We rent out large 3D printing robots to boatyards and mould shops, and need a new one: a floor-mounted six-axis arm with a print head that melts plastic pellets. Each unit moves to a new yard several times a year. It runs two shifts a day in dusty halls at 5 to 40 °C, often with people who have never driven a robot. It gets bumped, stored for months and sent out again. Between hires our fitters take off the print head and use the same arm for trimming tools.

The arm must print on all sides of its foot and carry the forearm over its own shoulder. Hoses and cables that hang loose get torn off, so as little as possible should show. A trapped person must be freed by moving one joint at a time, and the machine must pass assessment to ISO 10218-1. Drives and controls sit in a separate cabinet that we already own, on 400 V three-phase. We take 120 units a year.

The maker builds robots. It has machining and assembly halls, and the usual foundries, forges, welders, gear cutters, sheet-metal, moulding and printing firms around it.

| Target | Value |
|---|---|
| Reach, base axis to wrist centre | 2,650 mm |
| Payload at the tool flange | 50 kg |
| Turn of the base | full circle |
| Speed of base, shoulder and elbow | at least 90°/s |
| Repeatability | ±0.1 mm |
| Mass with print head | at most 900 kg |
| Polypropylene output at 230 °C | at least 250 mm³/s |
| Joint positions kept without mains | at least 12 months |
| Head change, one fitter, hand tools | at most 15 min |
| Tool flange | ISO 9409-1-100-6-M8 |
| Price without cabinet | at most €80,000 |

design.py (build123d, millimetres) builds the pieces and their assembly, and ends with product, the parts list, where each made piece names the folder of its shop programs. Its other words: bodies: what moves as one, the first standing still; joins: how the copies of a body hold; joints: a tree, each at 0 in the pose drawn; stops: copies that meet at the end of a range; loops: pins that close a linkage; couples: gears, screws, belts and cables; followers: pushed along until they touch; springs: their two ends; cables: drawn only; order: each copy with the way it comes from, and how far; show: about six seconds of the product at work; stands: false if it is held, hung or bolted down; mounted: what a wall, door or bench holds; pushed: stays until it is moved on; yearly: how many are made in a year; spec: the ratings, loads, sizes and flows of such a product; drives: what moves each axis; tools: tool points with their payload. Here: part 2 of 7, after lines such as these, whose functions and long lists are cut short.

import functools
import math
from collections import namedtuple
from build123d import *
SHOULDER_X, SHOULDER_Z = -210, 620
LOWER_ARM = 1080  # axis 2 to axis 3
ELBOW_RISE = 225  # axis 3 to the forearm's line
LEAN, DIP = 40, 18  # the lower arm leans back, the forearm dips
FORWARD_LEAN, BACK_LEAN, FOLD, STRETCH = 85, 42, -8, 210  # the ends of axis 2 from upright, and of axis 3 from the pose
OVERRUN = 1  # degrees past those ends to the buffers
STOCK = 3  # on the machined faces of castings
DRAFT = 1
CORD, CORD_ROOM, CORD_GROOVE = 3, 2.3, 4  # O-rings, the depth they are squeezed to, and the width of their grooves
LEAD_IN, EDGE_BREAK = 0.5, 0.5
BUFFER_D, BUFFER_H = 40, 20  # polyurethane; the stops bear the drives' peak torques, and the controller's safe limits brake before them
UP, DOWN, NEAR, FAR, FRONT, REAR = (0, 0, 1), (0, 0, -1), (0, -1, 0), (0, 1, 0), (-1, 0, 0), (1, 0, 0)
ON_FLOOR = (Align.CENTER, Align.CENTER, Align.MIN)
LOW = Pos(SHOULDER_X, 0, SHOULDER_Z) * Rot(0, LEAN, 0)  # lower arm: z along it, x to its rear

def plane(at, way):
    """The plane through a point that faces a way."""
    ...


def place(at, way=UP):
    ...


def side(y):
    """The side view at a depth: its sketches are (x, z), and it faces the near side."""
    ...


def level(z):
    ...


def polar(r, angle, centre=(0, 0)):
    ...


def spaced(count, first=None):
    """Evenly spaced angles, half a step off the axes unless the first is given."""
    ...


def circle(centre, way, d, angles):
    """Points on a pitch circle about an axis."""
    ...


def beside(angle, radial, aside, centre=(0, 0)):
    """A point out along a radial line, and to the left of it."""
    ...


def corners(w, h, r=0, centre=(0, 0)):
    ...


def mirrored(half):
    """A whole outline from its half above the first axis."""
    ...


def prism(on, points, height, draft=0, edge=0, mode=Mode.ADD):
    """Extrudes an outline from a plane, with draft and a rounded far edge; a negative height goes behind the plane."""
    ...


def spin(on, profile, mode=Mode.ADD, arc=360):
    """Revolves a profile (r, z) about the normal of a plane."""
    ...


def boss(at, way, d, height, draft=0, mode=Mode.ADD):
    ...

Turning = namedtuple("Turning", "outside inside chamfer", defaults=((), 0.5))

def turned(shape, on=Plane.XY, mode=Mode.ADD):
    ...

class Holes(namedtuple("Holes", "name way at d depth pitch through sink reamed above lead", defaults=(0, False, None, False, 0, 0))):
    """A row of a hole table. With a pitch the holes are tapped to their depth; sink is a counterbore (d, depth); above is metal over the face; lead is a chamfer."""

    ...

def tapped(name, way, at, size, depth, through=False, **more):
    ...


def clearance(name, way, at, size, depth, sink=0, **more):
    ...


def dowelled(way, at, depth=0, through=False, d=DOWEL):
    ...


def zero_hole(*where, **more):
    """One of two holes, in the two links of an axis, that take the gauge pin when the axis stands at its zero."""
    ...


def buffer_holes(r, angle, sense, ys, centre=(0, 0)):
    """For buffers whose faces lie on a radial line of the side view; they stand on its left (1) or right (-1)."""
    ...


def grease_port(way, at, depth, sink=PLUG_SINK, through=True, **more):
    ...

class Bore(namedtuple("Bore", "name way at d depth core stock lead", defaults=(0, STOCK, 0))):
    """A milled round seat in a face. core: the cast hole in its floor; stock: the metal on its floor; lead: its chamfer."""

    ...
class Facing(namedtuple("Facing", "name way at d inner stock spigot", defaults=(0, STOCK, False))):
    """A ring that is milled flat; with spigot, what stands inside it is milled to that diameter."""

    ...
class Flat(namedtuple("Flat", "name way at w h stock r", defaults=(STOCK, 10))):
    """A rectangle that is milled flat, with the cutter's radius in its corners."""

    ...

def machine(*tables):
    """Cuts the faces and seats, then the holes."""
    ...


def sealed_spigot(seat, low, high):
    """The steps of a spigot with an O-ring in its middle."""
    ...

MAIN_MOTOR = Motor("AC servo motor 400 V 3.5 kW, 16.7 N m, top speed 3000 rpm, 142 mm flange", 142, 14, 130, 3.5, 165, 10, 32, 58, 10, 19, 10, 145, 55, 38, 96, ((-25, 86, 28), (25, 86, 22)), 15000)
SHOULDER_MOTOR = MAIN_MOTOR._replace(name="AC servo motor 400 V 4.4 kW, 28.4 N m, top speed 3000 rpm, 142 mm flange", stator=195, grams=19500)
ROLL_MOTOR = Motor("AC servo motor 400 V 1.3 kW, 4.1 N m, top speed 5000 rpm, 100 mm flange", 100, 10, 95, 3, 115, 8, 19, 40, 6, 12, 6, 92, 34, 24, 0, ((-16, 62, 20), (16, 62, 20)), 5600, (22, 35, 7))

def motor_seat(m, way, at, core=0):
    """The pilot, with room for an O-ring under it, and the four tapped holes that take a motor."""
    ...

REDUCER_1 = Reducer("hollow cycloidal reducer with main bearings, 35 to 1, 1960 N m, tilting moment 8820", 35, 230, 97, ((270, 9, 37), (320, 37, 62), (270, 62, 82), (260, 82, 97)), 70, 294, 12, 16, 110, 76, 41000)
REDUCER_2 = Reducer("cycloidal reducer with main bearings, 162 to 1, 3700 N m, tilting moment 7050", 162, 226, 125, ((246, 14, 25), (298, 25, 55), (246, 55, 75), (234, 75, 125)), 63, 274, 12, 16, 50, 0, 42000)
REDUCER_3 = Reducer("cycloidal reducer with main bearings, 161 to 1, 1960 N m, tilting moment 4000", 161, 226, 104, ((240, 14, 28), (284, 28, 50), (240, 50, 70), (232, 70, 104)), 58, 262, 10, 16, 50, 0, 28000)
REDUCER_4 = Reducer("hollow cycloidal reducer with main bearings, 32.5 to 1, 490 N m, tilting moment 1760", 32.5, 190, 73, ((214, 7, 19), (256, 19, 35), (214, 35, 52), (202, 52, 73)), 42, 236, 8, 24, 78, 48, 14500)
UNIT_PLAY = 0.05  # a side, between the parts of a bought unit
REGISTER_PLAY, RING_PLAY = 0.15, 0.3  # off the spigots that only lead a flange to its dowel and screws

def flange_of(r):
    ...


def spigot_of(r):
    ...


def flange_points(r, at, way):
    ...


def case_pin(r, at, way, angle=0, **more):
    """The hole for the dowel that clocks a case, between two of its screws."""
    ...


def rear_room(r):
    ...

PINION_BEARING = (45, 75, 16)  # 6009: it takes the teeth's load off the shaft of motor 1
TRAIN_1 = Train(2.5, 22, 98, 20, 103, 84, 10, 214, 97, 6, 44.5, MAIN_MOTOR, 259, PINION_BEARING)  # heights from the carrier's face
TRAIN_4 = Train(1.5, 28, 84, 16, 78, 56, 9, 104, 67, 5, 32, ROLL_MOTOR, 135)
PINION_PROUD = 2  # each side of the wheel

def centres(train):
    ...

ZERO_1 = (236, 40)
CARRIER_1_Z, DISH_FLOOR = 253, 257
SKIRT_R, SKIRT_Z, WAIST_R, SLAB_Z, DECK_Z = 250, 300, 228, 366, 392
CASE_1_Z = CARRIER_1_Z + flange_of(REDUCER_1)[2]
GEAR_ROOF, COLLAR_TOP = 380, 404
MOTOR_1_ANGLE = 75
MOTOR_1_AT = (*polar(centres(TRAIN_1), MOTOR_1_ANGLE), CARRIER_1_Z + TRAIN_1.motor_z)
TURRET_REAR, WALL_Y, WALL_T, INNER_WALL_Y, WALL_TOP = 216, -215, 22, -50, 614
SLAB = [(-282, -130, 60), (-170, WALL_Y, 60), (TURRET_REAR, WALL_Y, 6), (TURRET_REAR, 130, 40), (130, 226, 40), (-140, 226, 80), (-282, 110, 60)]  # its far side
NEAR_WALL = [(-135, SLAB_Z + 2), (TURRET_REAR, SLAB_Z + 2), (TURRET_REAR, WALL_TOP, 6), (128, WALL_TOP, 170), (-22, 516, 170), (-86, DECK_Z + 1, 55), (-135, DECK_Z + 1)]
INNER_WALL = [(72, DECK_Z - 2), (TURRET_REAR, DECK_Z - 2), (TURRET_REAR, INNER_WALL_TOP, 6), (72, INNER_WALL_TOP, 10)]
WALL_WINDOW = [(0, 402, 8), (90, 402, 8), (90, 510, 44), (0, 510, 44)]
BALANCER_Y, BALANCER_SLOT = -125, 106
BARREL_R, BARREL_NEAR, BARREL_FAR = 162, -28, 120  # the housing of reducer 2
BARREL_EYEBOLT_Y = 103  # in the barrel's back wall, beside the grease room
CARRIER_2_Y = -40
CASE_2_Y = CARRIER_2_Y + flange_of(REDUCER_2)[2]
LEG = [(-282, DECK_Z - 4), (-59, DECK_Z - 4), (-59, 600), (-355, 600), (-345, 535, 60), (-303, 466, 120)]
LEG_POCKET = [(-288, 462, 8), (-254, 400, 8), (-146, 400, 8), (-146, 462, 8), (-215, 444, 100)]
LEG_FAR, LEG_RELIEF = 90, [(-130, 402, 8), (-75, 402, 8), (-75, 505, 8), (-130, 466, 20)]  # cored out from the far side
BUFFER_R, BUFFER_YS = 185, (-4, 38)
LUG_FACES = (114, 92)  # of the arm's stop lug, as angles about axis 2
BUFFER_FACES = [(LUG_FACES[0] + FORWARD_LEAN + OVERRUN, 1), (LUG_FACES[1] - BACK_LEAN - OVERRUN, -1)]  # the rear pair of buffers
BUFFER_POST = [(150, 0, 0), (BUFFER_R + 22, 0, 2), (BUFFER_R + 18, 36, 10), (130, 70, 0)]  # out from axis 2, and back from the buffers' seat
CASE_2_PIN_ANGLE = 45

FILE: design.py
STRIKER_SIZE, STRIKER_X, STRIKER_NOSE = (94, 140, 19), -256, (60, 24)
STRIKER_SCREWS, STRIKER_PINS = mirrored([(-230, 20), (-222, 57)]), mirrored([(-227, 39)])  # in a cross foot under the skirt
BRACKET_SCREWS = [(y, z) for y in (-199, -48) for z in (420, 588)]
BRACKET_PINS = [(TURRET_REAR, y, z) for y, z in ((-199, 450), (-48, 558))]
GUARD_SCREWS = [(110, 407), (110, 449)]
WALL_TAPS = [(133, 551), (166, 551)]
HARNESS_D, SADDLE_PITCH = 46, 60
BRANCH_D, SMALL_SADDLE_PITCH = 22, 35
PEDESTAL, PINION_ROOM = 148, 82
BEARING_1_Z = CARRIER_1_Z + TRAIN_1.wheel_z + TRAIN_1.width + PINION_PROUD
BEARING_1_TOP = BEARING_1_Z + PINION_BEARING[2] + 6
# Clamps of two like halves grip every cable that comes up through axis 1, so that neither twist nor pull reaches a plug
Clamp = namedtuple("Clamp", "length width height pitch grooves")  # of a half; each groove is a cable's diameter and its place
TRUNK_CLAMP = Clamp(74, 20, 11, 62, ((16, 0), (13, -18), (10, 17)))
MOTOR_CLAMP = Clamp(46, 16, 9, 35, ((12, -5), (8, 8)))
CABLE_NIP, GROOVE_FLARE = 0.5, (1.2, 4)  # off a cable's diameter; depth and length of a groove's mouth
TRUNK_HEADING = 17
TRUNK_CLAMP_AT = Rot(0, 0, TRUNK_HEADING) * Pos(0, -155, DECK_Z)
MOTOR_CLAMPS_AT = [place((MOTOR_1_AT[0], MOTOR_1_AT[1] - PEDESTAL / 2, 497), NEAR), Pos(-72, 150, DECK_Z) * Rot(0, 0, 220)]


def saddle_feet(saddle, pitch):
    return [saddle * Pos(way * pitch / 2, 0, 0) for way in (-1, 1)]


def clamp_taps(way, at, clamp):
    return tapped("Clamp holes", way, [foot.position for foot in saddle_feet(at, clamp.pitch)], 4, 10)


AXIS_2 = lambda y: (SHOULDER_X, y, SHOULDER_Z)
SHOULDER_BUFFERS = [buffer_holes(BUFFER_R, angle, sense, BUFFER_YS, (SHOULDER_X, SHOULDER_Z)) for angle, sense in BUFFER_FACES]
CASE_1_PIN, CASE_2_PIN = case_pin(REDUCER_1, (0, 0, CASE_1_Z), DOWN), case_pin(REDUCER_2, AXIS_2(CASE_2_Y), NEAR, CASE_2_PIN_ANGLE)
STRIKER_DOWELS, BRACKET_DOWELS = dowelled(DOWN, [(x, y, SKIRT_Z) for x, y in STRIKER_PINS]), dowelled(REAR, BRACKET_PINS)
TURRET_UNDERSIDE = [
    Facing("Under the skirt", DOWN, (0, 0, SKIRT_Z), 2 * SKIRT_R + 6, 312),
    Bore("Room for the case's flange", DOWN, (0, 0, SKIRT_Z), 324, CASE_1_Z - SKIRT_Z, 256),
    Bore("Seat of reducer 1", DOWN, (0, 0, CASE_1_Z), spigot_of(REDUCER_1)[0], 22, 256, 0, 1),
    Bore("Seat of the lip seal", DOWN, (0, 0, GEAR_ROOF), 90, 10.5, 70, 10.5, 0.5),
    tapped("Case holes", DOWN, flange_points(REDUCER_1, (0, 0, CASE_1_Z), UP), 12, 23),
    tapped("Striker holes", DOWN, [(x, y, SKIRT_Z) for x, y in STRIKER_SCREWS], 12, 19),
    STRIKER_DOWELS,
    CASE_1_PIN,
    zero_hole(DOWN, [(*ZERO_1, SKIRT_Z)], 36, True),
]
TURRET_PORT = grease_port(UP, [(112, 36, DECK_Z)], DECK_Z - GEAR_ROOF)
PINION_SEAT = Bore("Seat of the pinion's bearing", UP, (*MOTOR_1_AT[:2], BEARING_1_TOP), PINION_BEARING[1], BEARING_1_TOP - BEARING_1_Z + 2, PINION_BEARING[1] - 2 * STOCK, 0)
TURRET_TOPSIDE = [
    Flat("Seat of motor 1", UP, MOTOR_1_AT, 150, 150, r=5),
    *motor_seat(MAIN_MOTOR, UP, MOTOR_1_AT, PINION_ROOM - 4),
    TURRET_PORT,
]
TURRET_NEARSIDE = [
    Bore("Room for the case's flange", NEAR, AXIS_2(BARREL_NEAR), 302, CASE_2_Y - BARREL_NEAR, 232),
    Bore("Seat of reducer 2", NEAR, AXIS_2(CASE_2_Y), spigot_of(REDUCER_2)[0], 22, 232, 0, 1),
    CASE_2_PIN,
]
CASE_2_HOLES = clearance("Case holes", FAR, flange_points(REDUCER_2, AXIS_2(BARREL_FAR), FAR), 12, BARREL_FAR - CASE_2_Y)
BARREL_PORT = grease_port(FAR, circle(AXIS_2(BARREL_FAR), FAR, 200, [90]), 30)
SEAL_SINK = MAIN_MOTOR.pilot_length + CORD_ROOM
TURRET_FARSIDE = [
    Facing("Back of the barrel", FAR, AXIS_2(BARREL_FAR), 2 * BARREL_R + 4, 48),
    *motor_seat(SHOULDER_MOTOR, FAR, AXIS_2(BARREL_FAR), 48),
    Bore("Seat of the lip seal", FAR, AXIS_2(BARREL_FAR - SEAL_SINK), 72, 8.5, 48, 8.5, 0.5),
    CASE_2_HOLES,
    BARREL_PORT,
]
TURRET_REARSIDE = [Flat("Seat of the bracket", REAR, (TURRET_REAR, (WALL_Y + INNER_WALL_Y + WALL_T) / 2, 504), 200, 232), tapped("Bracket holes", REAR, [(TURRET_REAR, y, z) for y, z in BRACKET_SCREWS], 12, 23), BRACKET_DOWELS]
TURRET_DRILLED = [
    tapped("Guard holes", NEAR, [(x, WALL_Y, z) for x, z in GUARD_SCREWS], 8, 14),
    tapped("Accessory holes", NEAR, [(x, WALL_Y, z) for x, z in WALL_TAPS], 10, WALL_T, True),
    *SHOULDER_BUFFERS,
    clamp_taps(UP, TRUNK_CLAMP_AT, TRUNK_CLAMP),
    *[clamp_taps(way, at, MOTOR_CLAMP) for way, at in zip((NEAR, UP), MOTOR_CLAMPS_AT)],
    tapped("Eyebolt holes", UP, [(SHOULDER_X, BARREL_EYEBOLT_Y, SHOULDER_Z + BARREL_R - 1), (134, -82, DECK_Z)], 16, 28),
]


@functools.cache
def turret_gear_room():
    with BuildPart() as room:
        foot, rear = SKIRT_Z - STOCK, rear_room(REDUCER_1)
        spin(Plane.XY, [(0, foot), (159, foot), (158.5, CASE_1_Z - STOCK), (132, CASE_1_Z - STOCK), (132, CASE_1_Z + 18), (rear + 1, CASE_1_Z + 22), (rear, GEAR_ROOF, 3), (38, GEAR_ROOF), (38, COLLAR_TOP), (0, COLLAR_TOP)])
        core, wide, top = PINION_SEAT.core / 2, PINION_ROOM / 2, MOTOR_1_AT[2] + STOCK  # the cone leads the bearing in
        spin(Plane((*MOTOR_1_AT[:2], 0)), [(0, 349), (core, 349), (core, BEARING_1_TOP - 8), (wide, BEARING_1_TOP + 4), (wide, top), (0, top)])
        spin(Plane.XY.rotated((0, 0, MOTOR_1_ANGLE + 25)), [(176, foot), (211, foot), (209, 374, 12), (178, 374, 12)], arc=310)  # lightening channel
    return room.part


@functools.cache
def turret_barrel_room():
    with BuildPart() as room:
        seat, rear = CASE_2_Y - STOCK - BARREL_NEAR, rear_room(REDUCER_2)
        spin(plane(AXIS_2(BARREL_NEAR), FAR), [(0, 0), (148, 0), (147.5, seat), (120, seat), (120, seat + 20), (rear, seat + 22), (rear, 118, 1.5), (27, 118), (27, BARREL_FAR + STOCK - BARREL_NEAR), (0, BARREL_FAR + STOCK - BARREL_NEAR)])
    return room.part


@functools.cache
def turret_casting():
    with BuildPart() as turret:
        spin(Plane.XY, [(0, SKIRT_Z - STOCK), (SKIRT_R, SKIRT_Z - STOCK), (SKIRT_R, 321, 6), (WAIST_R, 339, 12), (WAIST_R, SLAB_Z + 4), (0, SLAB_Z + 4)])
        spin(Plane.XY.rotated((0, 0, 156)), [(220, 322), (245, 322), (280, SLAB_Z + 2), (220, SLAB_Z + 2)], arc=48)  # the breast under the shoulder
        prism(level(SLAB_Z), SLAB, DECK_Z - SLAB_Z, edge=4)
        prism(side(WALL_Y), NEAR_WALL, -WALL_T)
        prism(side(INNER_WALL_Y), INNER_WALL, -WALL_T)
        prism(side(WALL_Y), corners(36, WALL_TOP - 2 - DECK_Z, 5, (TURRET_REAR + STOCK - 18, (WALL_TOP + DECK_Z) / 2)), WALL_Y - INNER_WALL_Y - WALL_T)
        prism(plane((160, 0, 0), REAR), corners(BALANCER_SLOT + 6, 196, 20, (BALANCER_Y, 527)), 80, mode=Mode.SUBTRACT)
        prism(side(WALL_Y), WALL_WINDOW, -WALL_T, mode=Mode.SUBTRACT)
        boss((0, 0, DECK_Z - 1), UP, 112, COLLAR_TOP - DECK_Z + 1, 5)
        spin(Plane((*MOTOR_1_AT[:2], 0)), [(0, DECK_Z - 1), (68, DECK_Z - 1), (56, DECK_Z + 14, 12), (56, 450, 30), (72, 484), (0, 484)])
        prism(level(MOTOR_1_AT[2] + STOCK), corners(PEDESTAL, PEDESTAL, 12, MOTOR_1_AT[:2]), -36, edge=4)
        spin(plane(AXIS_2(BARREL_NEAR), FAR), [(0, 0), (BARREL_R, 0, 3), (BARREL_R - 2, BARREL_FAR + STOCK - BARREL_NEAR), (0, BARREL_FAR + STOCK - BARREL_NEAR)])
        prism(side(BARREL_NEAR + 2), LEG, BARREL_NEAR + 2 - LEG_FAR)
        for angle, sense in BUFFER_FACES:
            post = [(*beside(angle, radial, sense * (BUFFER_H + back), (SHOULDER_X, SHOULDER_Z)), r) for radial, back, r in BUFFER_POST]
            prism(side(BUFFER_YS[1] + 21), post, BUFFER_YS[1] - BUFFER_YS[0] + 42)
        prism(side(BARREL_NEAR + 2), LEG_POCKET, -50, 2, 6, Mode.SUBTRACT)
        prism(side(LEG_FAR), LEG_POCKET, 45, 1, 5, Mode.SUBTRACT)
        prism(side(LEG_FAR), LEG_RELIEF, 94, 1, 5, Mode.SUBTRACT)
        spin(plane(AXIS_2(BARREL_NEAR), FAR), [(0, 0), (BARREL_R - 1, 0), (BARREL_R - 1, LEG_FAR - BARREL_NEAR), (0, LEG_FAR - BARREL_NEAR)])
        add([turret_gear_room(), turret_barrel_room()], mode=Mode.SUBTRACT)
    return turret.part


def make_turret():
    with BuildPart() as turret:
        add(turret_casting())
        machine(TURRET_UNDERSIDE, TURRET_TOPSIDE, TURRET_NEARSIDE, TURRET_FARSIDE, TURRET_REARSIDE, TURRET_DRILLED, [PINION_SEAT])
    return turret.part


def make_clamp_half(clamp):
    """Its back on z = 0, the cables along y."""
    (flare, mouth), end = GROOVE_FLARE, clamp.width / 2
    with BuildPart() as half:
        prism(Plane.XY, corners(clamp.length, clamp.width, 3), clamp.height)
        for d, x in clamp.grooves:
            r = (d - CABLE_NIP) / 2
            spin(plane((x, 0, clamp.height), FAR).rotated((0, -90, 0)), mirrored([(r, end - mouth, 10), (r + flare, end), (0, end)]), Mode.SUBTRACT)
        machine([clearance("Screw holes", UP, [(way * clamp.pitch / 2, 0, clamp.height) for way in (-1, 1)], 4, clamp.height)])
    return half.part


def make_trunk_clamp_half():
    return make_clamp_half(TRUNK_CLAMP)


def make_motor_clamp_half():
    return make_clamp_half(MOTOR_CLAMP)


STRIKER_HOLES = clearance("Screw holes", DOWN, [(x - STRIKER_X, y, 0) for x, y in STRIKER_SCREWS], 12, STRIKER_SIZE[2])
STRIKER_PIN_HOLES = dowelled(UP, [(x - STRIKER_X, y, STRIKER_SIZE[2]) for x, y in STRIKER_PINS])
STRIKER_FLANKS = [
    Flat("Flank of the nose", DOWN, (STRIKER_NOSE[0] - STRIKER_SIZE[0] / 2 - 36, way * (STRIKER_NOSE[1] / 2 + 36), STRIKER_SIZE[2] + 0.5), 72, 72, STRIKER_SIZE[2] + 0.5, 8) for way in (-1, 1)
]


def make_striker():
    with BuildPart() as striker:
        Box(*STRIKER_SIZE, align=ON_FLOOR)
        machine(STRIKER_FLANKS, [STRIKER_HOLES, STRIKER_PIN_HOLES])
    return striker.part


# The guard over the harness: its foot on z = 0, stepping out to clear the sleeve
GUARD_T, GUARD_HEIGHT, GUARD_BEND_R = 4, 74, 4
GUARD_FOOT, GUARD_RAMP, GUARD_ANGLE, GUARD_TOP = 28, 66, 50, 70  # straight lengths between the bends
GUARD_AT = place((124, WALL_Y, 428), NEAR)
GUARD_HOLES = clearance("Screw holes", UP, [(x - 124, z - 428, GUARD_T) for x, z in GUARD_SCREWS], 8, GUARD_T)
GUARD_SLOTS, GUARD_SLOT, GUARD_SADDLE = (9, 17), (4, 30), 56  # from the start of the top


def strip(lengths, angles, t, r):
    """The section of a bent strip that starts at the origin toward -x, its underside on the axis; and where its last straight starts."""
    at, heading, near, far = (0, 0), 180, [(0, 0)], [(0, t)]
    for length, angle in zip(lengths, [*angles, 0]):
        start, at = at, polar(length, heading, at)
        if angle:
            under, over = (r + t, r) if angle > 0 else (r, r + t)
            reach = under * math.tan(math.radians(abs(angle) / 2))
            corner = polar(reach, heading, at)
            near.append((*corner, under))
            far.append((*polar(t / math.cos(math.radians(angle / 2)), heading - 90 - angle / 2, corner), over))
            heading -= angle
            at = polar(reach, heading, corner)
    return near + [at, polar(t, heading - 90, at)] + far[::-1], start


GUARD_SECTION, GUARD_TOP_AT = strip((GUARD_FOOT, GUARD_RAMP, GUARD_TOP), (GUARD_ANGLE, -GUARD_ANGLE), GUARD_T, GUARD_BEND_R)
GUARD_SADDLE_ON = place((GUARD_TOP_AT[0] - GUARD_SADDLE, 0, GUARD_TOP_AT[1]), DOWN) * Rot(0, 0, 90)
GUARD_SADDLE_HOLES = clearance("Saddle holes", UP, [foot.position + (0, 0, GUARD_T) for foot in saddle_feet(GUARD_SADDLE_ON, SADDLE_PITCH)], 5, GUARD_T)


def make_harness_guard():
    x, z = GUARD_TOP_AT
    with BuildPart() as guard:
        prism(side(GUARD_HEIGHT / 2), GUARD_SECTION, GUARD_HEIGHT)
        for along in GUARD_SLOTS:
            prism(level(z), corners(*GUARD_SLOT, 1.9, (x - along, 0)), GUARD_T, mode=Mode.SUBTRACT)
        machine([GUARD_HOLES, GUARD_SADDLE_HOLES])
    return guard.part


# ---------------------------------------------------------------- Balancer and its bracket
REAR_PIN = (258, 499)
EAR, EAR_R = (-165, 47), 64  # on the lower arm
PIN_D, PIN_PLAY, EYE_PLAY = 25, 0.04, 3  # the eyes float between cast faces
BRACKET_T, BRACKET_Z, BRACKET_Y = 28, (391, 607), (-214, -30)
FORK_GAP, FORK_T = 62, 22
FORK_OUT = FORK_GAP / 2 + FORK_T
FORK = [(TURRET_REAR + 10, 410), (250, 418, 30), (318, REAR_PIN[1] - 5, 26), (255, 570, 30), (TURRET_REAR + 10, 604)]
KEEPER_SIZE, KEEPER_T, KEEPER_PITCH = (26, 62), 4, 42
BRACKET_HOLES = clearance("Screw holes", REAR, [(TURRET_REAR + BRACKET_T, y, z) for y, z in BRACKET_SCREWS], 12, BRACKET_T, 7)
BRACKET_SOLE = [Flat("Sole", FRONT, (TURRET_REAR, sum(BRACKET_Y) / 2, sum(BRACKET_Z) / 2), 200, 230), dowelled(FRONT, BRACKET_PINS)]
BRACKET_DRILLED = [
    Holes("Pin hole", NEAR, [(REAR_PIN[0], BALANCER_Y - FORK_OUT, REAR_PIN[1])], PIN_D, 2 * FORK_OUT, through=True, reamed=True, lead=2 * LEAD_IN),
    *[tapped("Keeper holes", way, [(REAR_PIN[0], BALANCER_Y + way[1] * FORK_OUT, REAR_PIN[1] + z * KEEPER_PITCH / 2) for z in (-1, 1)], 6, 12) for way in (NEAR, FAR)],
]
KEEPER_HOLES = clearance("Screw holes", UP, [(0, z * KEEPER_PITCH / 2, KEEPER_T) for z in (-1, 1)], 6, KEEPER_T)
FRONT_PIN_LENGTH = 188
FRONT_PIN = Turning([(PIN_D - PIN_PLAY, 0, FRONT_PIN_LENGTH)], chamfer=1)
PULLER_HOLE = tapped("Puller hole", DOWN, [(0, 0, 0)], 8, 14)  # draws the pin from its blind seat
BACK_PIN = Turning([(PIN_D - PIN_PLAY, 0, 2 * FORK_OUT - 0.5)], chamfer=1)
PIVOT_CAP = Turning([(80, 0, 5)], chamfer=0.8)
PIVOT_CAP_PCD, PIVOT_CAP_ANGLES = 54, spaced(4, 0)
PIVOT_CAP_HOLES = clearance("Screw holes", UP, circle((0, 0, 5), UP, PIVOT_CAP_PCD, PIVOT_CAP_ANGLES), 4, 5)
CYLINDER_D, CYLINDER_END, ROD_D, ROD_LENGTH, EYE_D, BELLOWS_GAP = 88, 335, 36, 380, 66, 82
VALVE_Z, VALVE_D, VALVE_HEIGHT = 83, 14, 18  # the charging valve, under the cylinder
BAND_WIDTH, BAND_T, CUFF_T = 9, 0.8, 2.5  # the bellows' cuff on the cylinder, and its clip
EAR_AT = (LOW * Pos(EAR[0], BALANCER_Y, EAR[1])).position
REAR_PIN_AT = Vector(REAR_PIN[0], BALANCER_Y, REAR_PIN[1])
BALANCER_LENGTH = (REAR_PIN_AT - EAR_AT).length
BALANCER_WAY = tuple((REAR_PIN_AT - EAR_AT).normalized())


@functools.cache
def bracket_casting():
    with BuildPart() as bracket:
        size = (BRACKET_Y[1] - BRACKET_Y[0], BRACKET_Z[1] - BRACKET_Z[0])
        prism(plane((TURRET_REAR - STOCK, 0, 0), REAR), corners(*size, 10, (sum(BRACKET_Y) / 2, sum(BRACKET_Z) / 2)), BRACKET_T + STOCK, DRAFT, 3)
        for y in (BALANCER_Y - FORK_GAP / 2, BALANCER_Y + FORK_OUT):
            prism(side(y), FORK, FORK_T)
        prism(plane((TURRET_REAR - STOCK, 0, 0), REAR), corners(FORK_GAP, 100, 8, (BALANCER_Y, REAR_PIN[1] + 6)), BRACKET_T + STOCK, mode=Mode.SUBTRACT)
    return bracket.part


def make_balancer_bracket():
    with BuildPart() as bracket:
        add(bracket_casting())
        machine(BRACKET_SOLE, BRACKET_DRILLED, [BRACKET_HOLES])
    return bracket.part


def make_keeper():
    with BuildPart() as keeper:
        prism(Plane.XY, corners(*KEEPER_SIZE, 8), KEEPER_T)
        Hole(3)  # shows that the pin is in
        machine([KEEPER_HOLES])
    return keeper.part


def make_front_pin():
    with BuildPart() as pin:
        turned(FRONT_PIN)
        machine([PULLER_HOLE])
    return pin.part


def make_rear_pin():
    with BuildPart() as pin:
        turned(BACK_PIN)
    return pin.part


def make_pivot_cap():
    with BuildPart() as cap:
        turned(PIVOT_CAP)
        machine([PIVOT_CAP_HOLES])
    return cap.part


def balancer_eye(width):
    boss((0, -width / 2, 0), FAR, EYE_D, width)
    boss((0, -width / 2, 0), FAR, PIN_D, width, mode=Mode.SUBTRACT)


def make_balancer_cylinder():
    """Its eye at the origin, its axis along z."""
    with BuildPart() as cylinder:
        turned(Turning([(56, 20, 40), (CYLINDER_D, 40, CYLINDER_END)], chamfer=2))
        valve = plane((CYLINDER_D / 2, 0, VALVE_Z), REAR)
        prism(valve.offset(-2), [polar(VALVE_D / math.sqrt(3), angle) for angle in spaced(6)], 10)
        turned(Turning([(VALVE_D - 3, 0, VALVE_HEIGHT)], chamfer=1), valve)
        turned(Turning([(64, 70, CYLINDER_END - 30), (ROD_D + 2 * UNIT_PLAY, CYLINDER_END - 30, CYLINDER_END)], chamfer=0), mode=Mode.SUBTRACT)
        balancer_eye(BALANCER_SLOT - EYE_PLAY)
    return cylinder.part


def make_balancer_rod():
    with BuildPart() as rod:
        turned(Turning([(64 - 2 * UNIT_PLAY, -ROD_LENGTH - 10, -ROD_LENGTH + 10), (ROD_D, -ROD_LENGTH + 10, -BELLOWS_GAP), (52, -BELLOWS_GAP, -BELLOWS_GAP + 10), (ROD_D, -BELLOWS_GAP + 10, -20)], chamfer=0))
        balancer_eye(FORK_GAP - EYE_PLAY)
    return rod.part


def make_balancer_bellows():
    length, folds = BALANCER_LENGTH - CYLINDER_END - BELLOWS_GAP, 10
    cuff = CYLINDER_D / 2 + CUFF_T
    ridge = [(cuff, -BAND_WIDTH - 5)] + [(cuff if k % 2 else cuff - 12, length * k / (2 * folds)) for k in range(1, 2 * folds)] + [(25, length)]
    with BuildPart() as bellows:
        spin(Plane.XY, ridge + [(r - CUFF_T, z) for r, z in reversed(ridge)])
    return bellows.part


def make_bellows_clip():
    """A worm-drive clip, its screw at -x."""
    bore = CYLINDER_D + 2 * CUFF_T - 0.6
    with BuildPart() as clip:
        boss((0, 0, 0), UP, bore + 2 * BAND_T, BAND_WIDTH)
        boss((-bore / 2 - 4, -11, BAND_WIDTH / 2), FAR, 8, 22)
        boss((0, 0, 0), UP, bore, BAND_WIDTH, mode=Mode.SUBTRACT)
    return clip.part


# ---------------------------------------------------------------- Lower arm
ARM_NEAR, ARM_PARTING, ARM_WALL = -235, BALANCER_Y - BALANCER_SLOT / 2, 13  # widths and wall
HUB_R, HUB_NEAR, HUB_FAR = 148, BALANCER_Y + BALANCER_SLOT / 2, -32
DISC_R, DISC_NEAR, DISC_FLOOR, DISC_FAR, DISC_MOUTH = 146, -238, -180, -128, 129
CARRIER_3_Y = -136
EAR_CORNERS = [(*polar(EAR_R / math.cos(math.radians(41)), angle, EAR), EAR_R - 1) for angle in (209, 291)]
ARM_OUTLINE = [*EAR_CORNERS, (-20, 186, 45), (98, 176, 28), (66, 450, 800), (156, 950, 420), (140, LOWER_ARM, 28), (-140, LOWER_ARM, 28), (-84, 739, 930)]
ARM_ROOM = [(-197, 128, 20), (-25, 200, 30), (80, 200, 20), (52, 450, 780), (134, 915, 25), (-98, 915, 25), (-69, 739, 700)]
ARM_BACK = [(-100, HUB_FAR - 3), (250, HUB_FAR - 3, 500), (860, DISC_FAR - 3, 500), (1300, DISC_FAR - 3)]  # (z, y) of the far face
# The root carries the box onto the hub over its whole width. The balancer lies in a vault, which leaves a haunch between the two.
ARM_ROOT = [polar(HUB_R - 1, 240), polar(HUB_R - 1, 14), (104, 160, 200), (90, 250), (-160, 250), (-200, 40), polar(EAR_R - 3, 240, EAR)]
ROOT_NEAR, VAULT_SLOPE, VAULT_ROOF, VAULT_R, EYE_ROOM = -140, 18, 54, 52, 80
ARM_WINDOWS = [corners(130, 80, 38, (-18, 297)), corners(120, 130, 40, (2, 780))]  # core openings
ARM_CHAMFER, LIFTING_PAD = 19, (75, 440)
PAD_AT, PAD_SIZE, PAD_PITCH, PAD_Y = (-131, 210), (42, 64), (25, 34), -246
ARM_BOSSES = [(-58, 304), (22, 290), (-33, 810), (35, 749)]
CLAMP_SPOTS, CLAMP_Y = [(-17, 246), (14, 858)], -243
CLAMP_PLATE, CLAMP_T, SADDLE_GAP = (72, 92), 3, 34
LUG_R, LUG_FAR = (BARREL_R + 4, BUFFER_R + 22), BUFFER_YS[1] + BUFFER_D / 2
BUMPER_R, BUMPER_Y = 180, -104  # the buffers of axis 3
FOLD_FACE, STRETCH_FACE, ELBOW_LUG_R, ELBOW_LUG_Y = 219, 261, (159, 199), (-150, -82)  # the lug that they meet and stand on, as angles about axis 3
ZERO_3_ANGLE = 240
CARRIER_2_PCD, CARRIER_2_ANGLES = 192, [group + 14 * k for group in (25, 145, 265) for k in range(6)]
HUB_PORT_AT = (204, 240)  # pitch circle and angle
CARRIER_3_ROWS = [(204, 10, [group + 13.5 * (k - 2.5) for group in (90, 210, 330) for k in range(6)]), (156, 14, [group + k for group in (90, 210, 330) for k in (-10, 10)])]
DISC_PORTS_AT = (168, [135, 285])
CARRIER_DOWEL = (130, [0])
AXIS_3 = lambda y: (0, y, LOWER_ARM)

ARM_BOSS_HOLES = tapped("Accessory holes", NEAR, [(x, CLAMP_Y, z) for x, z in ARM_BOSSES], 8, ARM_NEAR + ARM_WALL - CLAMP_Y, True)
ARM_BUFFER = buffer_holes(BUMPER_R, STRETCH_FACE, -1, [BUMPER_Y], (0, LOWER_ARM))
ARM_DRILLED = [
    ARM_BUFFER,
    zero_hole(NEAR, circle((0, HUB_NEAR, 0), NEAR, REDUCER_2.flange_pcd, [CASE_2_PIN_ANGLE]), HUB_FAR - HUB_NEAR, True),
    zero_hole(FAR, circle(AXIS_3(ELBOW_LUG_Y[1]), FAR, 2 * BUMPER_R, [ZERO_3_ANGLE])),
    tapped("Eyebolt hole", REAR, [(LIFTING_PAD[0] + 12, ARM_PARTING, LIFTING_PAD[1])], 12, 28, True),
]
HUB_PORT = grease_port(NEAR, circle((0, HUB_NEAR, 0), FAR, HUB_PORT_AT[0], HUB_PORT_AT[1:]), CARRIER_2_Y - HUB_NEAR)
DISC_PORTS = grease_port(NEAR, circle(AXIS_3(DISC_FLOOR), FAR, *DISC_PORTS_AT), CARRIER_3_Y - DISC_FLOOR)
CARRIER_3_HOLES = [clearance("Carrier holes", NEAR, circle(AXIS_3(DISC_FLOOR), FAR, pcd, angles), size, CARRIER_3_Y - DISC_FLOOR, size + 1) for pcd, size, angles in CARRIER_3_ROWS]
ARM_FARSIDE = [
    Facing("Face of the hub", FAR, (0, HUB_FAR, 0), 2 * HUB_R + 6, 200),
    Bore("Seat of carrier 2", FAR, (0, HUB_FAR, 0), REDUCER_2.carrier, HUB_FAR - CARRIER_2_Y, 100, STOCK, 1),
    Facing("Face of the disc", FAR, AXIS_3(DISC_FAR), 2 * DISC_R + 6, 200),
    Bore("Seat of carrier 3", FAR, AXIS_3(DISC_FAR), REDUCER_3.carrier, DISC_FAR - CARRIER_3_Y, 100, STOCK, 1),
    tapped("Carrier holes", FAR, circle((0, CARRIER_2_Y, 0), FAR, CARRIER_2_PCD, CARRIER_2_ANGLES), 12, 21),
    dowelled(FAR, circle((0, CARRIER_2_Y, 0), FAR, *CARRIER_DOWEL) + circle(AXIS_3(CARRIER_3_Y), FAR, *CARRIER_DOWEL)),
]
ARM_NEARSIDE = [
    Flat("Accessory pad", NEAR, (PAD_AT[0], PAD_Y, PAD_AT[1]), PAD_SIZE[0] + 8, PAD_SIZE[1] + 8),
    Bore("Seat of the pivot cap", NEAR, (EAR[0], ARM_NEAR, EAR[1]), 82, 2, 0, 2),
    *CARRIER_3_HOLES,
    DISC_PORTS,
    HUB_PORT,
    tapped("Pad holes", NEAR, [(x, PAD_Y, z) for x, z, r in corners(*PAD_PITCH, centre=PAD_AT)], 6, 12),
    tapped("Clamp holes", NEAR, [(x, CLAMP_Y, z) for spot in CLAMP_SPOTS for x, z, r in corners(SADDLE_PITCH, SADDLE_GAP, centre=spot)], 5, 13),
    tapped("Cap holes", NEAR, circle((EAR[0], ARM_NEAR + 2, EAR[1]), NEAR, PIVOT_CAP_PCD, PIVOT_CAP_ANGLES), 4, 10),
]
ARM_PIN_HOLE = Holes("Pin hole", NEAR, [(EAR[0], ARM_NEAR + 2, EAR[1])], PIN_D, FRONT_PIN_LENGTH + 0.5, reamed=True, lead=2 * LEAD_IN)
CLAMP_HOLES = clearance("Screw holes", UP, [(x, y, CLAMP_T) for x, y, r in corners(SADDLE_PITCH, SADDLE_GAP)], 5, CLAMP_T)


def stop_lug(radii, first, last, short=0, centre=(0, 0)):
    """The outline of a lug that curves round an axis between two radial lines; it may end short of the last."""
    middle, rise = (first + last) / 2, 1 / math.cos(math.radians(last - first) / 2)
    inner, outer = ([(*polar(r, first, centre), 2), (*polar(r * rise, middle, centre), r), (*beside(last, r, -short, centre), 2)] for r in radii)
    return inner + outer[::-1]


def beyond_back(inset):
    """All that lies behind the arm's far face."""
    profile = [(y - inset, z, *r) for z, y, *r in ARM_BACK] + [(100, ARM_BACK[-1][0]), (100, ARM_BACK[0][0])]
    prism(plane((-300, 0, 0), REAR), profile, 600, mode=Mode.SUBTRACT)


@functools.cache
def lower_arm_room():
    with BuildPart() as room:
        prism(side(ARM_PARTING), ARM_ROOM, ARM_PARTING - ARM_NEAR - ARM_WALL, DRAFT, 16)
        prism(side(ARM_PARTING), ARM_ROOM, ARM_PARTING - HUB_FAR, DRAFT)
        beyond_back(ARM_WALL)
        fillet(far_rim(room.part), 9)
    return room.part

def far_rim(body):
    """The edges round the faces of a body that look to the far side."""
    faces = [f for f in body.faces() if f.normal_at().Y > 0.9]
    edges = [e for f in faces for e in f.edges()]
    return [e for e in edges if edges.count(e) == 1]


@functools.cache
def lower_arm_casting():
    with BuildPart() as arm:
        prism(side(ARM_PARTING), ARM_OUTLINE, ARM_PARTING - ARM_NEAR, DRAFT)
        chamfer(arm.faces().sort_by(Axis.Y)[0].edges(), ARM_CHAMFER)
        prism(side(ARM_PARTING), ARM_OUTLINE, ARM_PARTING - HUB_FAR, DRAFT)
        beyond_back(0)
        fillet(far_rim(arm.part), 16)
        prism(side(ARM_BACK[0][1]), ARM_ROOT, ARM_BACK[0][1] - ROOT_NEAR, edge=10)
        balancer = Plane((EAR[0], BALANCER_Y, EAR[1]), FAR, Vector(REAR).rotate(Axis.Y, -VAULT_SLOPE))
        half = BALANCER_SLOT / 2
        prism(balancer.offset(-120), [(-half, -320), (half, -320), (half, VAULT_ROOF, VAULT_R), (-half, VAULT_ROOF, 20)], 520, mode=Mode.SUBTRACT)
        boss((EAR[0], ARM_PARTING, EAR[1]), FAR, EYE_ROOM, BALANCER_SLOT, mode=Mode.SUBTRACT)
        spin(side(0), [(0, -HUB_NEAR), (HUB_R, -HUB_NEAR, 5), (HUB_R - 0.8, -HUB_FAR - STOCK), (0, -HUB_FAR - STOCK)])
        disc = plane(AXIS_3(0), NEAR)
        spin(disc, [(0, -DISC_FAR - STOCK), (DISC_R - 1, -DISC_FAR - STOCK), (DISC_R, -ARM_PARTING), (DISC_R - 1, -DISC_NEAR, 7), (0, -DISC_NEAR)])
        spin(disc, [(0, -DISC_FLOOR), (DISC_MOUTH - 4, -DISC_FLOOR, 8), (DISC_MOUTH, -DISC_NEAR), (0, -DISC_NEAR)], Mode.SUBTRACT)
        for at, y in (((0, HUB_FAR + STOCK, 0), CARRIER_2_Y), (AXIS_3(DISC_FAR + STOCK), CARRIER_3_Y)):  # the cast pockets behind the carriers
            depth = at[1] - y
            spin(plane(at, NEAR), [(0, 0), (110, 0), (109, depth - STOCK), (54, depth - STOCK), (52, depth + 14, 6), (0, depth + 14)], Mode.SUBTRACT)
        prism(side(ARM_NEAR + 4), corners(*PAD_SIZE, 4, PAD_AT), ARM_NEAR + 4 - PAD_Y + STOCK, 2)
        for x, z in ARM_BOSSES:
            boss((x, ARM_NEAR + 4, z), NEAR, 36, ARM_NEAR + 4 - CLAMP_Y, 8)
        for spot in CLAMP_SPOTS:
            prism(side(ARM_NEAR + 4), corners(CLAMP_PLATE[0] + 2, SADDLE_GAP + 20, 6, spot), ARM_NEAR + 4 - CLAMP_Y, 2)
        prism(side(HUB_FAR - 24), stop_lug(LUG_R, *LUG_FACES[::-1]), HUB_FAR - 24 - LUG_FAR, DRAFT)
        prism(side(ELBOW_LUG_Y[0]), stop_lug(ELBOW_LUG_R, FOLD_FACE, STRETCH_FACE, BUFFER_H, (0, LOWER_ARM)), ELBOW_LUG_Y[0] - ELBOW_LUG_Y[1])
        for pad in (corners(24, 56, 3, LIFTING_PAD), corners(24, 18, 3, (145, 1066))):  # the lifting pad on the rear edge, and the zero mark of axis 3
            prism(side(ARM_PARTING), pad, 24, 2)
            prism(side(ARM_PARTING), pad, -24, 2)
        add(lower_arm_room(), mode=Mode.SUBTRACT)
        for window in ARM_WINDOWS:
            prism(side(ARM_PARTING), window, ARM_PARTING - HUB_FAR, DRAFT, mode=Mode.SUBTRACT)
    return arm.part


def make_lower_arm():
    with BuildPart() as arm:
        add(lower_arm_casting())
        machine(ARM_FARSIDE, ARM_NEARSIDE, ARM_DRILLED, [ARM_BOSS_HOLES, ARM_PIN_HOLE])
    return arm.part


def make_clamp_plate():
    with BuildPart() as plate:
        prism(Plane.XY, corners(*CLAMP_PLATE, 3), CLAMP_T)
        machine([CLAMP_HOLES])
    return plate.part


# ---------------------------------------------------------------- Elbow housing
RING_R, RING_NEAR, MOTOR_3_Y = 155, -122, 4  # the housing of reducer 3
CASE_3_Y = CARRIER_3_Y + flange_of(REDUCER_3)[2]
DRUM_R, DRUM_REAR, CARRIER_4_X = 135, -200, -335
DRUM_FRONT = CARRIER_4_X + flange_of(REDUCER_4)[2]
GEAR_4_FLOOR = -232
AXIS_4 = lambda x, y=0: (x, y, ELBOW_RISE)
MOTOR_4_AT = AXIS_4(DRUM_REAR, centres(TRAIN_4))
RIB_T = 30
RIB = [(-290, 225), (-290, 359), (-215, 357, 380), (-40, 272, 500), (76, 172), (100, 100), (-100, 60), (-210, 120)]
RIB_WINDOWS = [
    [(-197, 188, 5), (-160, 188, 5), (-150, 236, 20), (-36, 204, 6), (-24, 228, 10), (-128, 296, 80), (-197, 312, 5)],
    [(-128, 208, 6), (-122, 122, 6), (-62, 150, 40), (-36, 156, 5), (-28, 178, 8)],
]
TOP_LUG_FACE, STOPS_NEAR = STRETCH_FACE + STRETCH + OVERRUN - LEAN - DIP, BUMPER_Y - BUFFER_D / 2  # the arm's buffer lands on the top lug
TOP_LUG = [beside(TOP_LUG_FACE, 140, 52), beside(TOP_LUG_FACE, 149, 0), (*beside(TOP_LUG_FACE, 223, 0), 3), (*beside(TOP_LUG_FACE, 223, 28), 3), (*beside(TOP_LUG_FACE, 180, 40), 30)]
WEB = [(-296, 225), (-296, 92, 5), (-228, 62, 170), (-150, -32), (0, 0), (-110, 100), (-142, 140, 20), (-160, 180, 8), (-200, 180)]
CHEEK = [(-298, 222), (-298, 100, 8), (-196, 54, 6), (-204, 222)]
CHEEK_POCKET = [(-289, 215), (-289, 114, 8), (-270, 102, 10), (-232, 126, 20), (-230, 215)]
CHEEK_Y, WEB_Y = -132, (-62, 26)
WEB_POCKET = [(-240, 88, 4), (-168, 24, 6), (-150, 80, 40), (-130, 110, 6), (-168, 160, 6), (-197, 160, 6), (-197, 88, 4)]  # from the far side
BAR_PADS, BAR_SIZE, BAR_Y = [(-240, 290), (-243, 236)], (54, 20), -142
BUMPER_ANGLE = FOLD_FACE + FOLD - OVERRUN - LEAN - DIP  # the face of the buffer that ends the elbow's fold
BUMPER_POST = [(146, 0, 0), (BUMPER_R + 21, 0, 3), (BUMPER_R + 21, 24, 6), (130, 52, 0)]  # out from axis 3, and back from the buffer's seat
ELBOW_BUFFER = buffer_holes(BUMPER_R, BUMPER_ANGLE, -1, [BUMPER_Y])
ZERO_3_Y, TOP_PAD, TOP_PAD_SIZE = (-76, -50), (-273, 357), (40, 30)
BLOCK_AT, BLOCK_SIZE = (DRUM_REAR, -70, 258), (22, 74, 26)  # the block under the saddle that holds the harness

ELBOW_PORT = grease_port(NEAR, [(-250, -math.sqrt(DRUM_R**2 - 60**2), ELBOW_RISE - 60)], 44, 8, above=6)  # sunk until the sloping wall gives a whole seat
CASE_3_PIN, CASE_4_PIN = case_pin(REDUCER_3, (0, CASE_3_Y, 0), NEAR), case_pin(REDUCER_4, AXIS_4(DRUM_FRONT), FRONT)
RING_PORT = grease_port(FAR, circle((0, MOTOR_3_Y, 0), FAR, 200, [270]), 30)
ELBOW_NEARSIDE = [
    Bore("Room for the case's flange", NEAR, (0, RING_NEAR, 0), 288, CASE_3_Y - RING_NEAR, 228),
    Bore("Seat of reducer 3", NEAR, (0, CASE_3_Y, 0), spigot_of(REDUCER_3)[0], 22, 228, 0, 1),
    Flat("Accessory pads", NEAR, (-241, BAR_Y, 263), 68, 84),
    tapped("Case holes", NEAR, flange_points(REDUCER_3, (0, CASE_3_Y, 0), FAR), 10, 21),
    tapped("Pad holes", NEAR, [(x + u, BAR_Y, z) for x, z in BAR_PADS for u in (-16, 16)], 6, 10),
    ELBOW_PORT,
    CASE_3_PIN,
]
ELBOW_FARSIDE = [
    Facing("Seat of motor 3", FAR, (0, MOTOR_3_Y, 0), 236, 48),
    *motor_seat(MAIN_MOTOR, FAR, (0, MOTOR_3_Y, 0), 48),
    Bore("Seat of the lip seal", FAR, (0, MOTOR_3_Y - SEAL_SINK, 0), 72, 8.5, 48, 8.5, 0.5),
    RING_PORT,
]
ELBOW_FRONTSIDE = [
    Facing("Face of the drum", FRONT, AXIS_4(DRUM_FRONT), 2 * DRUM_R + 8, 200),
    Bore("Seat of reducer 4", FRONT, AXIS_4(DRUM_FRONT), spigot_of(REDUCER_4)[0], 19, 200, 0, 1),
    Bore("Seat of the lip seal", FRONT, AXIS_4(GEAR_4_FLOOR), 62, 8.5, 46, 8.5, 0.5),
    tapped("Case holes", FRONT, flange_points(REDUCER_4, AXIS_4(DRUM_FRONT), REAR), 8, 17),
    CASE_4_PIN,
]
ELBOW_REARSIDE = [
    Flat("Seat of motor 4", REAR, MOTOR_4_AT, 112, 112),
    *motor_seat(ROLL_MOTOR, REAR, MOTOR_4_AT, 46),
]
ELBOW_DRILLED = [
    tapped("Saddle holes", REAR, circle(BLOCK_AT, REAR, SADDLE_PITCH, spaced(2)), 5, 11),
    ELBOW_BUFFER,
    zero_hole(FAR, circle((0, ZERO_3_Y[1], 0), FAR, 2 * BUMPER_R, [ZERO_3_ANGLE]), ZERO_3_Y[1] - ZERO_3_Y[0], True),
    zero_hole(UP, [(TOP_PAD[0], 0, TOP_PAD[1] + TOP_PAD_SIZE[1] / 2)]),  # its gauge reaches over the adapter ring's calibration screw
    tapped("Eyebolt holes", UP, [(TOP_PAD[0], y, TOP_PAD[1] + TOP_PAD_SIZE[1] / 2) for y in (-21, 21)], 10, 18),
]


@functools.cache
def elbow_gear_room():
    with BuildPart() as room:
        start, rear = DRUM_FRONT - STOCK, rear_room(REDUCER_4)
        spin(plane(AXIS_4(0), REAR), [(0, start), (104, start), (104, start + 18), (rear, start + 20), (rear, GEAR_4_FLOOR, 8), (25, GEAR_4_FLOOR), (25, DRUM_REAR + 4), (0, DRUM_REAR + 4)])
        boss((-263, *MOTOR_4_AT[1:]), REAR, 52, 263 + DRUM_REAR + STOCK)
    return room.part


@functools.cache
def elbow_ring_room():
    with BuildPart() as room:
        seat, end, rear = CASE_3_Y - STOCK, MOTOR_3_Y + STOCK, rear_room(REDUCER_3)
        spin(plane((0, 0, 0), FAR), [(0, RING_NEAR), (141, RING_NEAR), (140.5, seat), (117, seat), (117, seat + 20), (rear, seat + 24), (rear, -26, 1.5), (27, -26), (27, end), (0, end)])
    return room.part


@functools.cache
def elbow_casting():
    with BuildPart() as elbow:
        prism(side(0), RIB, RIB_T, 2)
        for window in RIB_WINDOWS:
            prism(side(0), window, RIB_T, mode=Mode.SUBTRACT)
        prism(side(0), TOP_LUG, -STOPS_NEAR)
        prism(side(0), WEB, -WEB_Y[0], DRAFT)
        prism(side(0), WEB, -WEB_Y[1], DRAFT)
        boss((0, WEB_Y[1], 0), NEAR, 246, WEB_Y[1], 2, Mode.SUBTRACT)  # room for motor 3
        prism(side(WEB_Y[1]), WEB_POCKET, WEB_Y[1] - WEB_Y[0] - 20, mode=Mode.SUBTRACT)
        prism(side(0), CHEEK, -CHEEK_Y, DRAFT)
        prism(side(CHEEK_Y), CHEEK_POCKET, -75, 2, mode=Mode.SUBTRACT)
        spin(plane(AXIS_4(0), REAR), [(0, DRUM_FRONT - STOCK), (DRUM_R, DRUM_FRONT - STOCK), (DRUM_R - 1, DRUM_REAR, 8), (0, DRUM_REAR)])
        spin(plane((0, 0, 0), FAR), [(0, RING_NEAR), (RING_R - 2, RING_NEAR, 3), (RING_R, 0), (116, 0), (114, MOTOR_3_Y + STOCK), (0, MOTOR_3_Y + STOCK)])
        prism(side(MOTOR_4_AT[1] - 51), corners(78, 104, 3, (DRUM_REAR + STOCK - 39, ELBOW_RISE)), -104, 0, 2)
        for spot in BAR_PADS:
            prism(side(-95), corners(*BAR_SIZE, 7, spot), -95 - BAR_Y + STOCK, DRAFT)
        prism(side(0), corners(*TOP_PAD_SIZE, 3, TOP_PAD), 36, 2)
        prism(side(0), corners(*TOP_PAD_SIZE, 3, TOP_PAD), -36, 2)
        prism(side(-2), [(*beside(BUMPER_ANGLE, radial, -BUFFER_H - back), r) for radial, back, r in BUMPER_POST], -2 - STOPS_NEAR)
        prism(side(ZERO_3_Y[1]), [(*beside(ZERO_3_ANGLE, radial, aside), r) for radial, aside, r in mirrored([(148, 18, 0), (BUMPER_R + 12, 12, 10)])], ZERO_3_Y[1] - ZERO_3_Y[0])
        add([elbow_gear_room(), elbow_ring_room()], mode=Mode.SUBTRACT)
    return elbow.part


def make_elbow_housing():
    with BuildPart() as elbow:
        add(elbow_casting())
        machine(ELBOW_NEARSIDE, ELBOW_FARSIDE, ELBOW_FRONTSIDE, ELBOW_REARSIDE, ELBOW_DRILLED)
    return elbow.part


BLOCK_HOLES = clearance("Screw holes", UP, circle((0, 0, BLOCK_SIZE[2]), UP, SADDLE_PITCH, spaced(2)), 5, BLOCK_SIZE[2])


def make_harness_block():
    with BuildPart() as block:
        prism(Plane.XY, corners(*BLOCK_SIZE[:2], 3), BLOCK_SIZE[2])
        machine([BLOCK_HOLES])
    return block.part


# ---------------------------------------------------------------- Adapter ring and forearm tube: z points forward along axis 4
ADAPTER_X, ADAPTER_R, ADAPTER_T, TUBE_LENGTH = -331, 125, 25, 672
CARRIER_4_PCD, REAR_PCD, FRONT_PCD, TUBE_4_PCD = 158, 208, 188, 62
REAR_REGISTER, FRONT_REGISTER, REGISTER_DEPTH = 130, 120, 6
ADAPTER_SINK = ADAPTER_X - CARRIER_4_X
TUBE_4_SEAT = (47, -27, 0)
ADAPTER = Turning([(2 * ADAPTER_R, 0, ADAPTER_T), (REAR_REGISTER - REGISTER_PLAY, ADAPTER_T, ADAPTER_T + REGISTER_DEPTH)], [(REDUCER_4.carrier, 0, ADAPTER_SINK), (TUBE_4_SEAT[0], ADAPTER_SINK, ADAPTER_T + REGISTER_DEPTH)], 1)
CARRIER_4_HOLES = clearance("Carrier holes", UP, circle((0, 0, ADAPTER_T), UP, CARRIER_4_PCD, spaced(12)), 10, ADAPTER_T - ADAPTER_SINK, 11)
ADAPTER_FRONT = [
    CARRIER_4_HOLES,
    tapped("Tube holes", UP, circle((0, 0, ADAPTER_T), UP, REAR_PCD, spaced(16)), 10, ADAPTER_T, True),
    tapped("Cable tube holes", UP, circle((0, 0, ADAPTER_T + REGISTER_DEPTH), UP, TUBE_4_PCD, spaced(4)), 5, 11),
    dowelled(UP, [(REAR_PCD / 2, 0, ADAPTER_T)]),
]
ADAPTER_MARK = tapped("Calibration hole", NEAR, [(0, -ADAPTER_R, ADAPTER_T / 2)], 10, 14)
# The grease of axis 4 leaves through the carrier and a plug in the rim
CARRIER_4_DOWEL, OUTLET_4_AT, GREASE_WAY = (120, [0]), (108, [180]), 6
CARRIER_4_PIN = dowelled(DOWN, circle((0, 0, ADAPTER_SINK), UP, *CARRIER_4_DOWEL))
OUTLET_4 = grease_port(FRONT, [(-ADAPTER_R, 0, ADAPTER_T / 2)], 14, through=False)
OUTLET_4_WAYS = [
    Holes("Grease way", FRONT, OUTLET_4.at, GREASE_WAY, ADAPTER_R - OUTLET_4_AT[0] / 2 + 5),
    Holes("Grease way", DOWN, circle((0, 0, ADAPTER_SINK), UP, *OUTLET_4_AT), GREASE_WAY + 2, ADAPTER_T / 2),
]
TUBE_4 = Turning([(45, -164, -27), *sealed_spigot(*TUBE_4_SEAT), (76, 0, 8)], [(37, -164, 8)], 1)
TUBE_4_HOLES = clearance("Flange holes", UP, circle((0, 0, 8), UP, TUBE_4_PCD, spaced(4)), 5, 8)
TUBE_R, TUBE_WALL, REAR_FLANGE, FRONT_FLANGE, FLANGE_T = 80, 10, 236, 212, 25
COLLARS, COLLAR_WIDTH, COLLAR_R = (150, 516), 22, 84
COLLAR_RAMP = 8  # the core swells under each collar, so that the wall stays even
TUBE_STUDS, STUD_TOP = (202, 473), TUBE_R + 9
TUBE_REAR_HOLES = clearance("Rear holes", UP, circle((0, 0, FLANGE_T), UP, REAR_PCD, spaced(16)), 10, FLANGE_T)
TURNED_ANGLES = [15, 45, 135, 225, 315, 345]  # the wrist is in the driver's way: these screws go in from the tube's side
OPEN_ANGLES = [angle for angle in spaced(12) if angle not in TURNED_ANGLES]
TUBE_FRONT_HOLES = clearance("Front holes", DOWN, circle((0, 0, TUBE_LENGTH - FLANGE_T), UP, FRONT_PCD, TURNED_ANGLES), 8, FLANGE_T)
TUBE_DRILLED = [
    tapped("Wrist holes", UP, circle((0, 0, TUBE_LENGTH), UP, FRONT_PCD, OPEN_ANGLES), 8, 17),
    TUBE_FRONT_HOLES,
    dowelled(DOWN, [(REAR_PCD / 2, 0, 0)]),
    dowelled(UP, [(FRONT_PCD / 2, 0, TUBE_LENGTH)]),
    tapped("Accessory holes", NEAR, [(0, -STUD_TOP, z) for z in TUBE_STUDS], 6, 10),
]
TUBE_MARK = tapped("Calibration hole", NEAR, [(0, -FRONT_FLANGE / 2, TUBE_LENGTH - FLANGE_T / 2)], 10, 14)
MARK_SLEEVE = (16, 10.5, 18)  # outside, bore and height of the sleeve under the front calibration screw
REAR_NECK_R, FRONT_NECK_R = 91, 86  # the flanges' backs are turned down to these


def make_adapter_ring():
    with BuildPart() as ring:
        turned(ADAPTER)
        machine(ADAPTER_FRONT, [ADAPTER_MARK, CARRIER_4_PIN, OUTLET_4], OUTLET_4_WAYS)
    return ring.part


def make_cable_tube_4():
    with BuildPart() as tube:
        turned(TUBE_4)
        machine([TUBE_4_HOLES])
    return tube.part


@functools.cache
def forearm_room():
    with BuildPart() as room:
        r, rear, front = TUBE_R - TUBE_WALL, REAR_REGISTER / 2 - STOCK, FRONT_REGISTER / 2 - STOCK
        under = COLLAR_R - TUBE_WALL
        collars = [p for z in COLLARS for p in ((r, z, 8), (under, z + COLLAR_RAMP, 8), (under, z + COLLAR_WIDTH - COLLAR_RAMP, 8), (r, z + COLLAR_WIDTH, 8))]
        spin(Plane.XY, [(0, -STOCK), (rear, -STOCK), (rear, 18, 8), (r + 6, 44, 20), *collars, (r, TUBE_LENGTH - 45, 20), (front, TUBE_LENGTH - 18, 8), (front, TUBE_LENGTH + STOCK), (0, TUBE_LENGTH + STOCK)])
    return room.part


@functools.cache
def forearm_casting():
    with BuildPart() as tube:
        rear, front, end = REAR_FLANGE / 2 + STOCK, FRONT_FLANGE / 2 + STOCK, TUBE_LENGTH + STOCK
        collars = [p for z in COLLARS for p in ((TUBE_R, z - 2), (COLLAR_R, z, 1.5), (COLLAR_R, z + COLLAR_WIDTH, 1.5), (TUBE_R, z + COLLAR_WIDTH + 2))]
        spin(Plane.XY, [(0, -STOCK), (rear, -STOCK), (rear, FLANGE_T + STOCK), (TUBE_R + 8, FLANGE_T + STOCK + 1, 2.5), *collars, (TUBE_R, TUBE_LENGTH - FLANGE_T - STOCK, 5), (front, TUBE_LENGTH - FLANGE_T - STOCK), (front, end), (0, end)])
        for z in TUBE_STUDS:
            boss((0, -TUBE_R + 4, z), NEAR, 20, 13, 5)
        add(forearm_room(), mode=Mode.SUBTRACT)
    return tube.part


def turned_flange(r, neck):
    """From a flange's face over its rim and back to the cast neck, with every edge broken."""
    ledge = FLANGE_T + STOCK - EDGE_BREAK
    return [(r - 1, 0), (r, 1), (r, FLANGE_T - EDGE_BREAK), (r - EDGE_BREAK, FLANGE_T), (neck, FLANGE_T), (neck, ledge), (neck - 2, ledge + 2), (neck - 2, ledge + 8), (r, ledge + 8)]
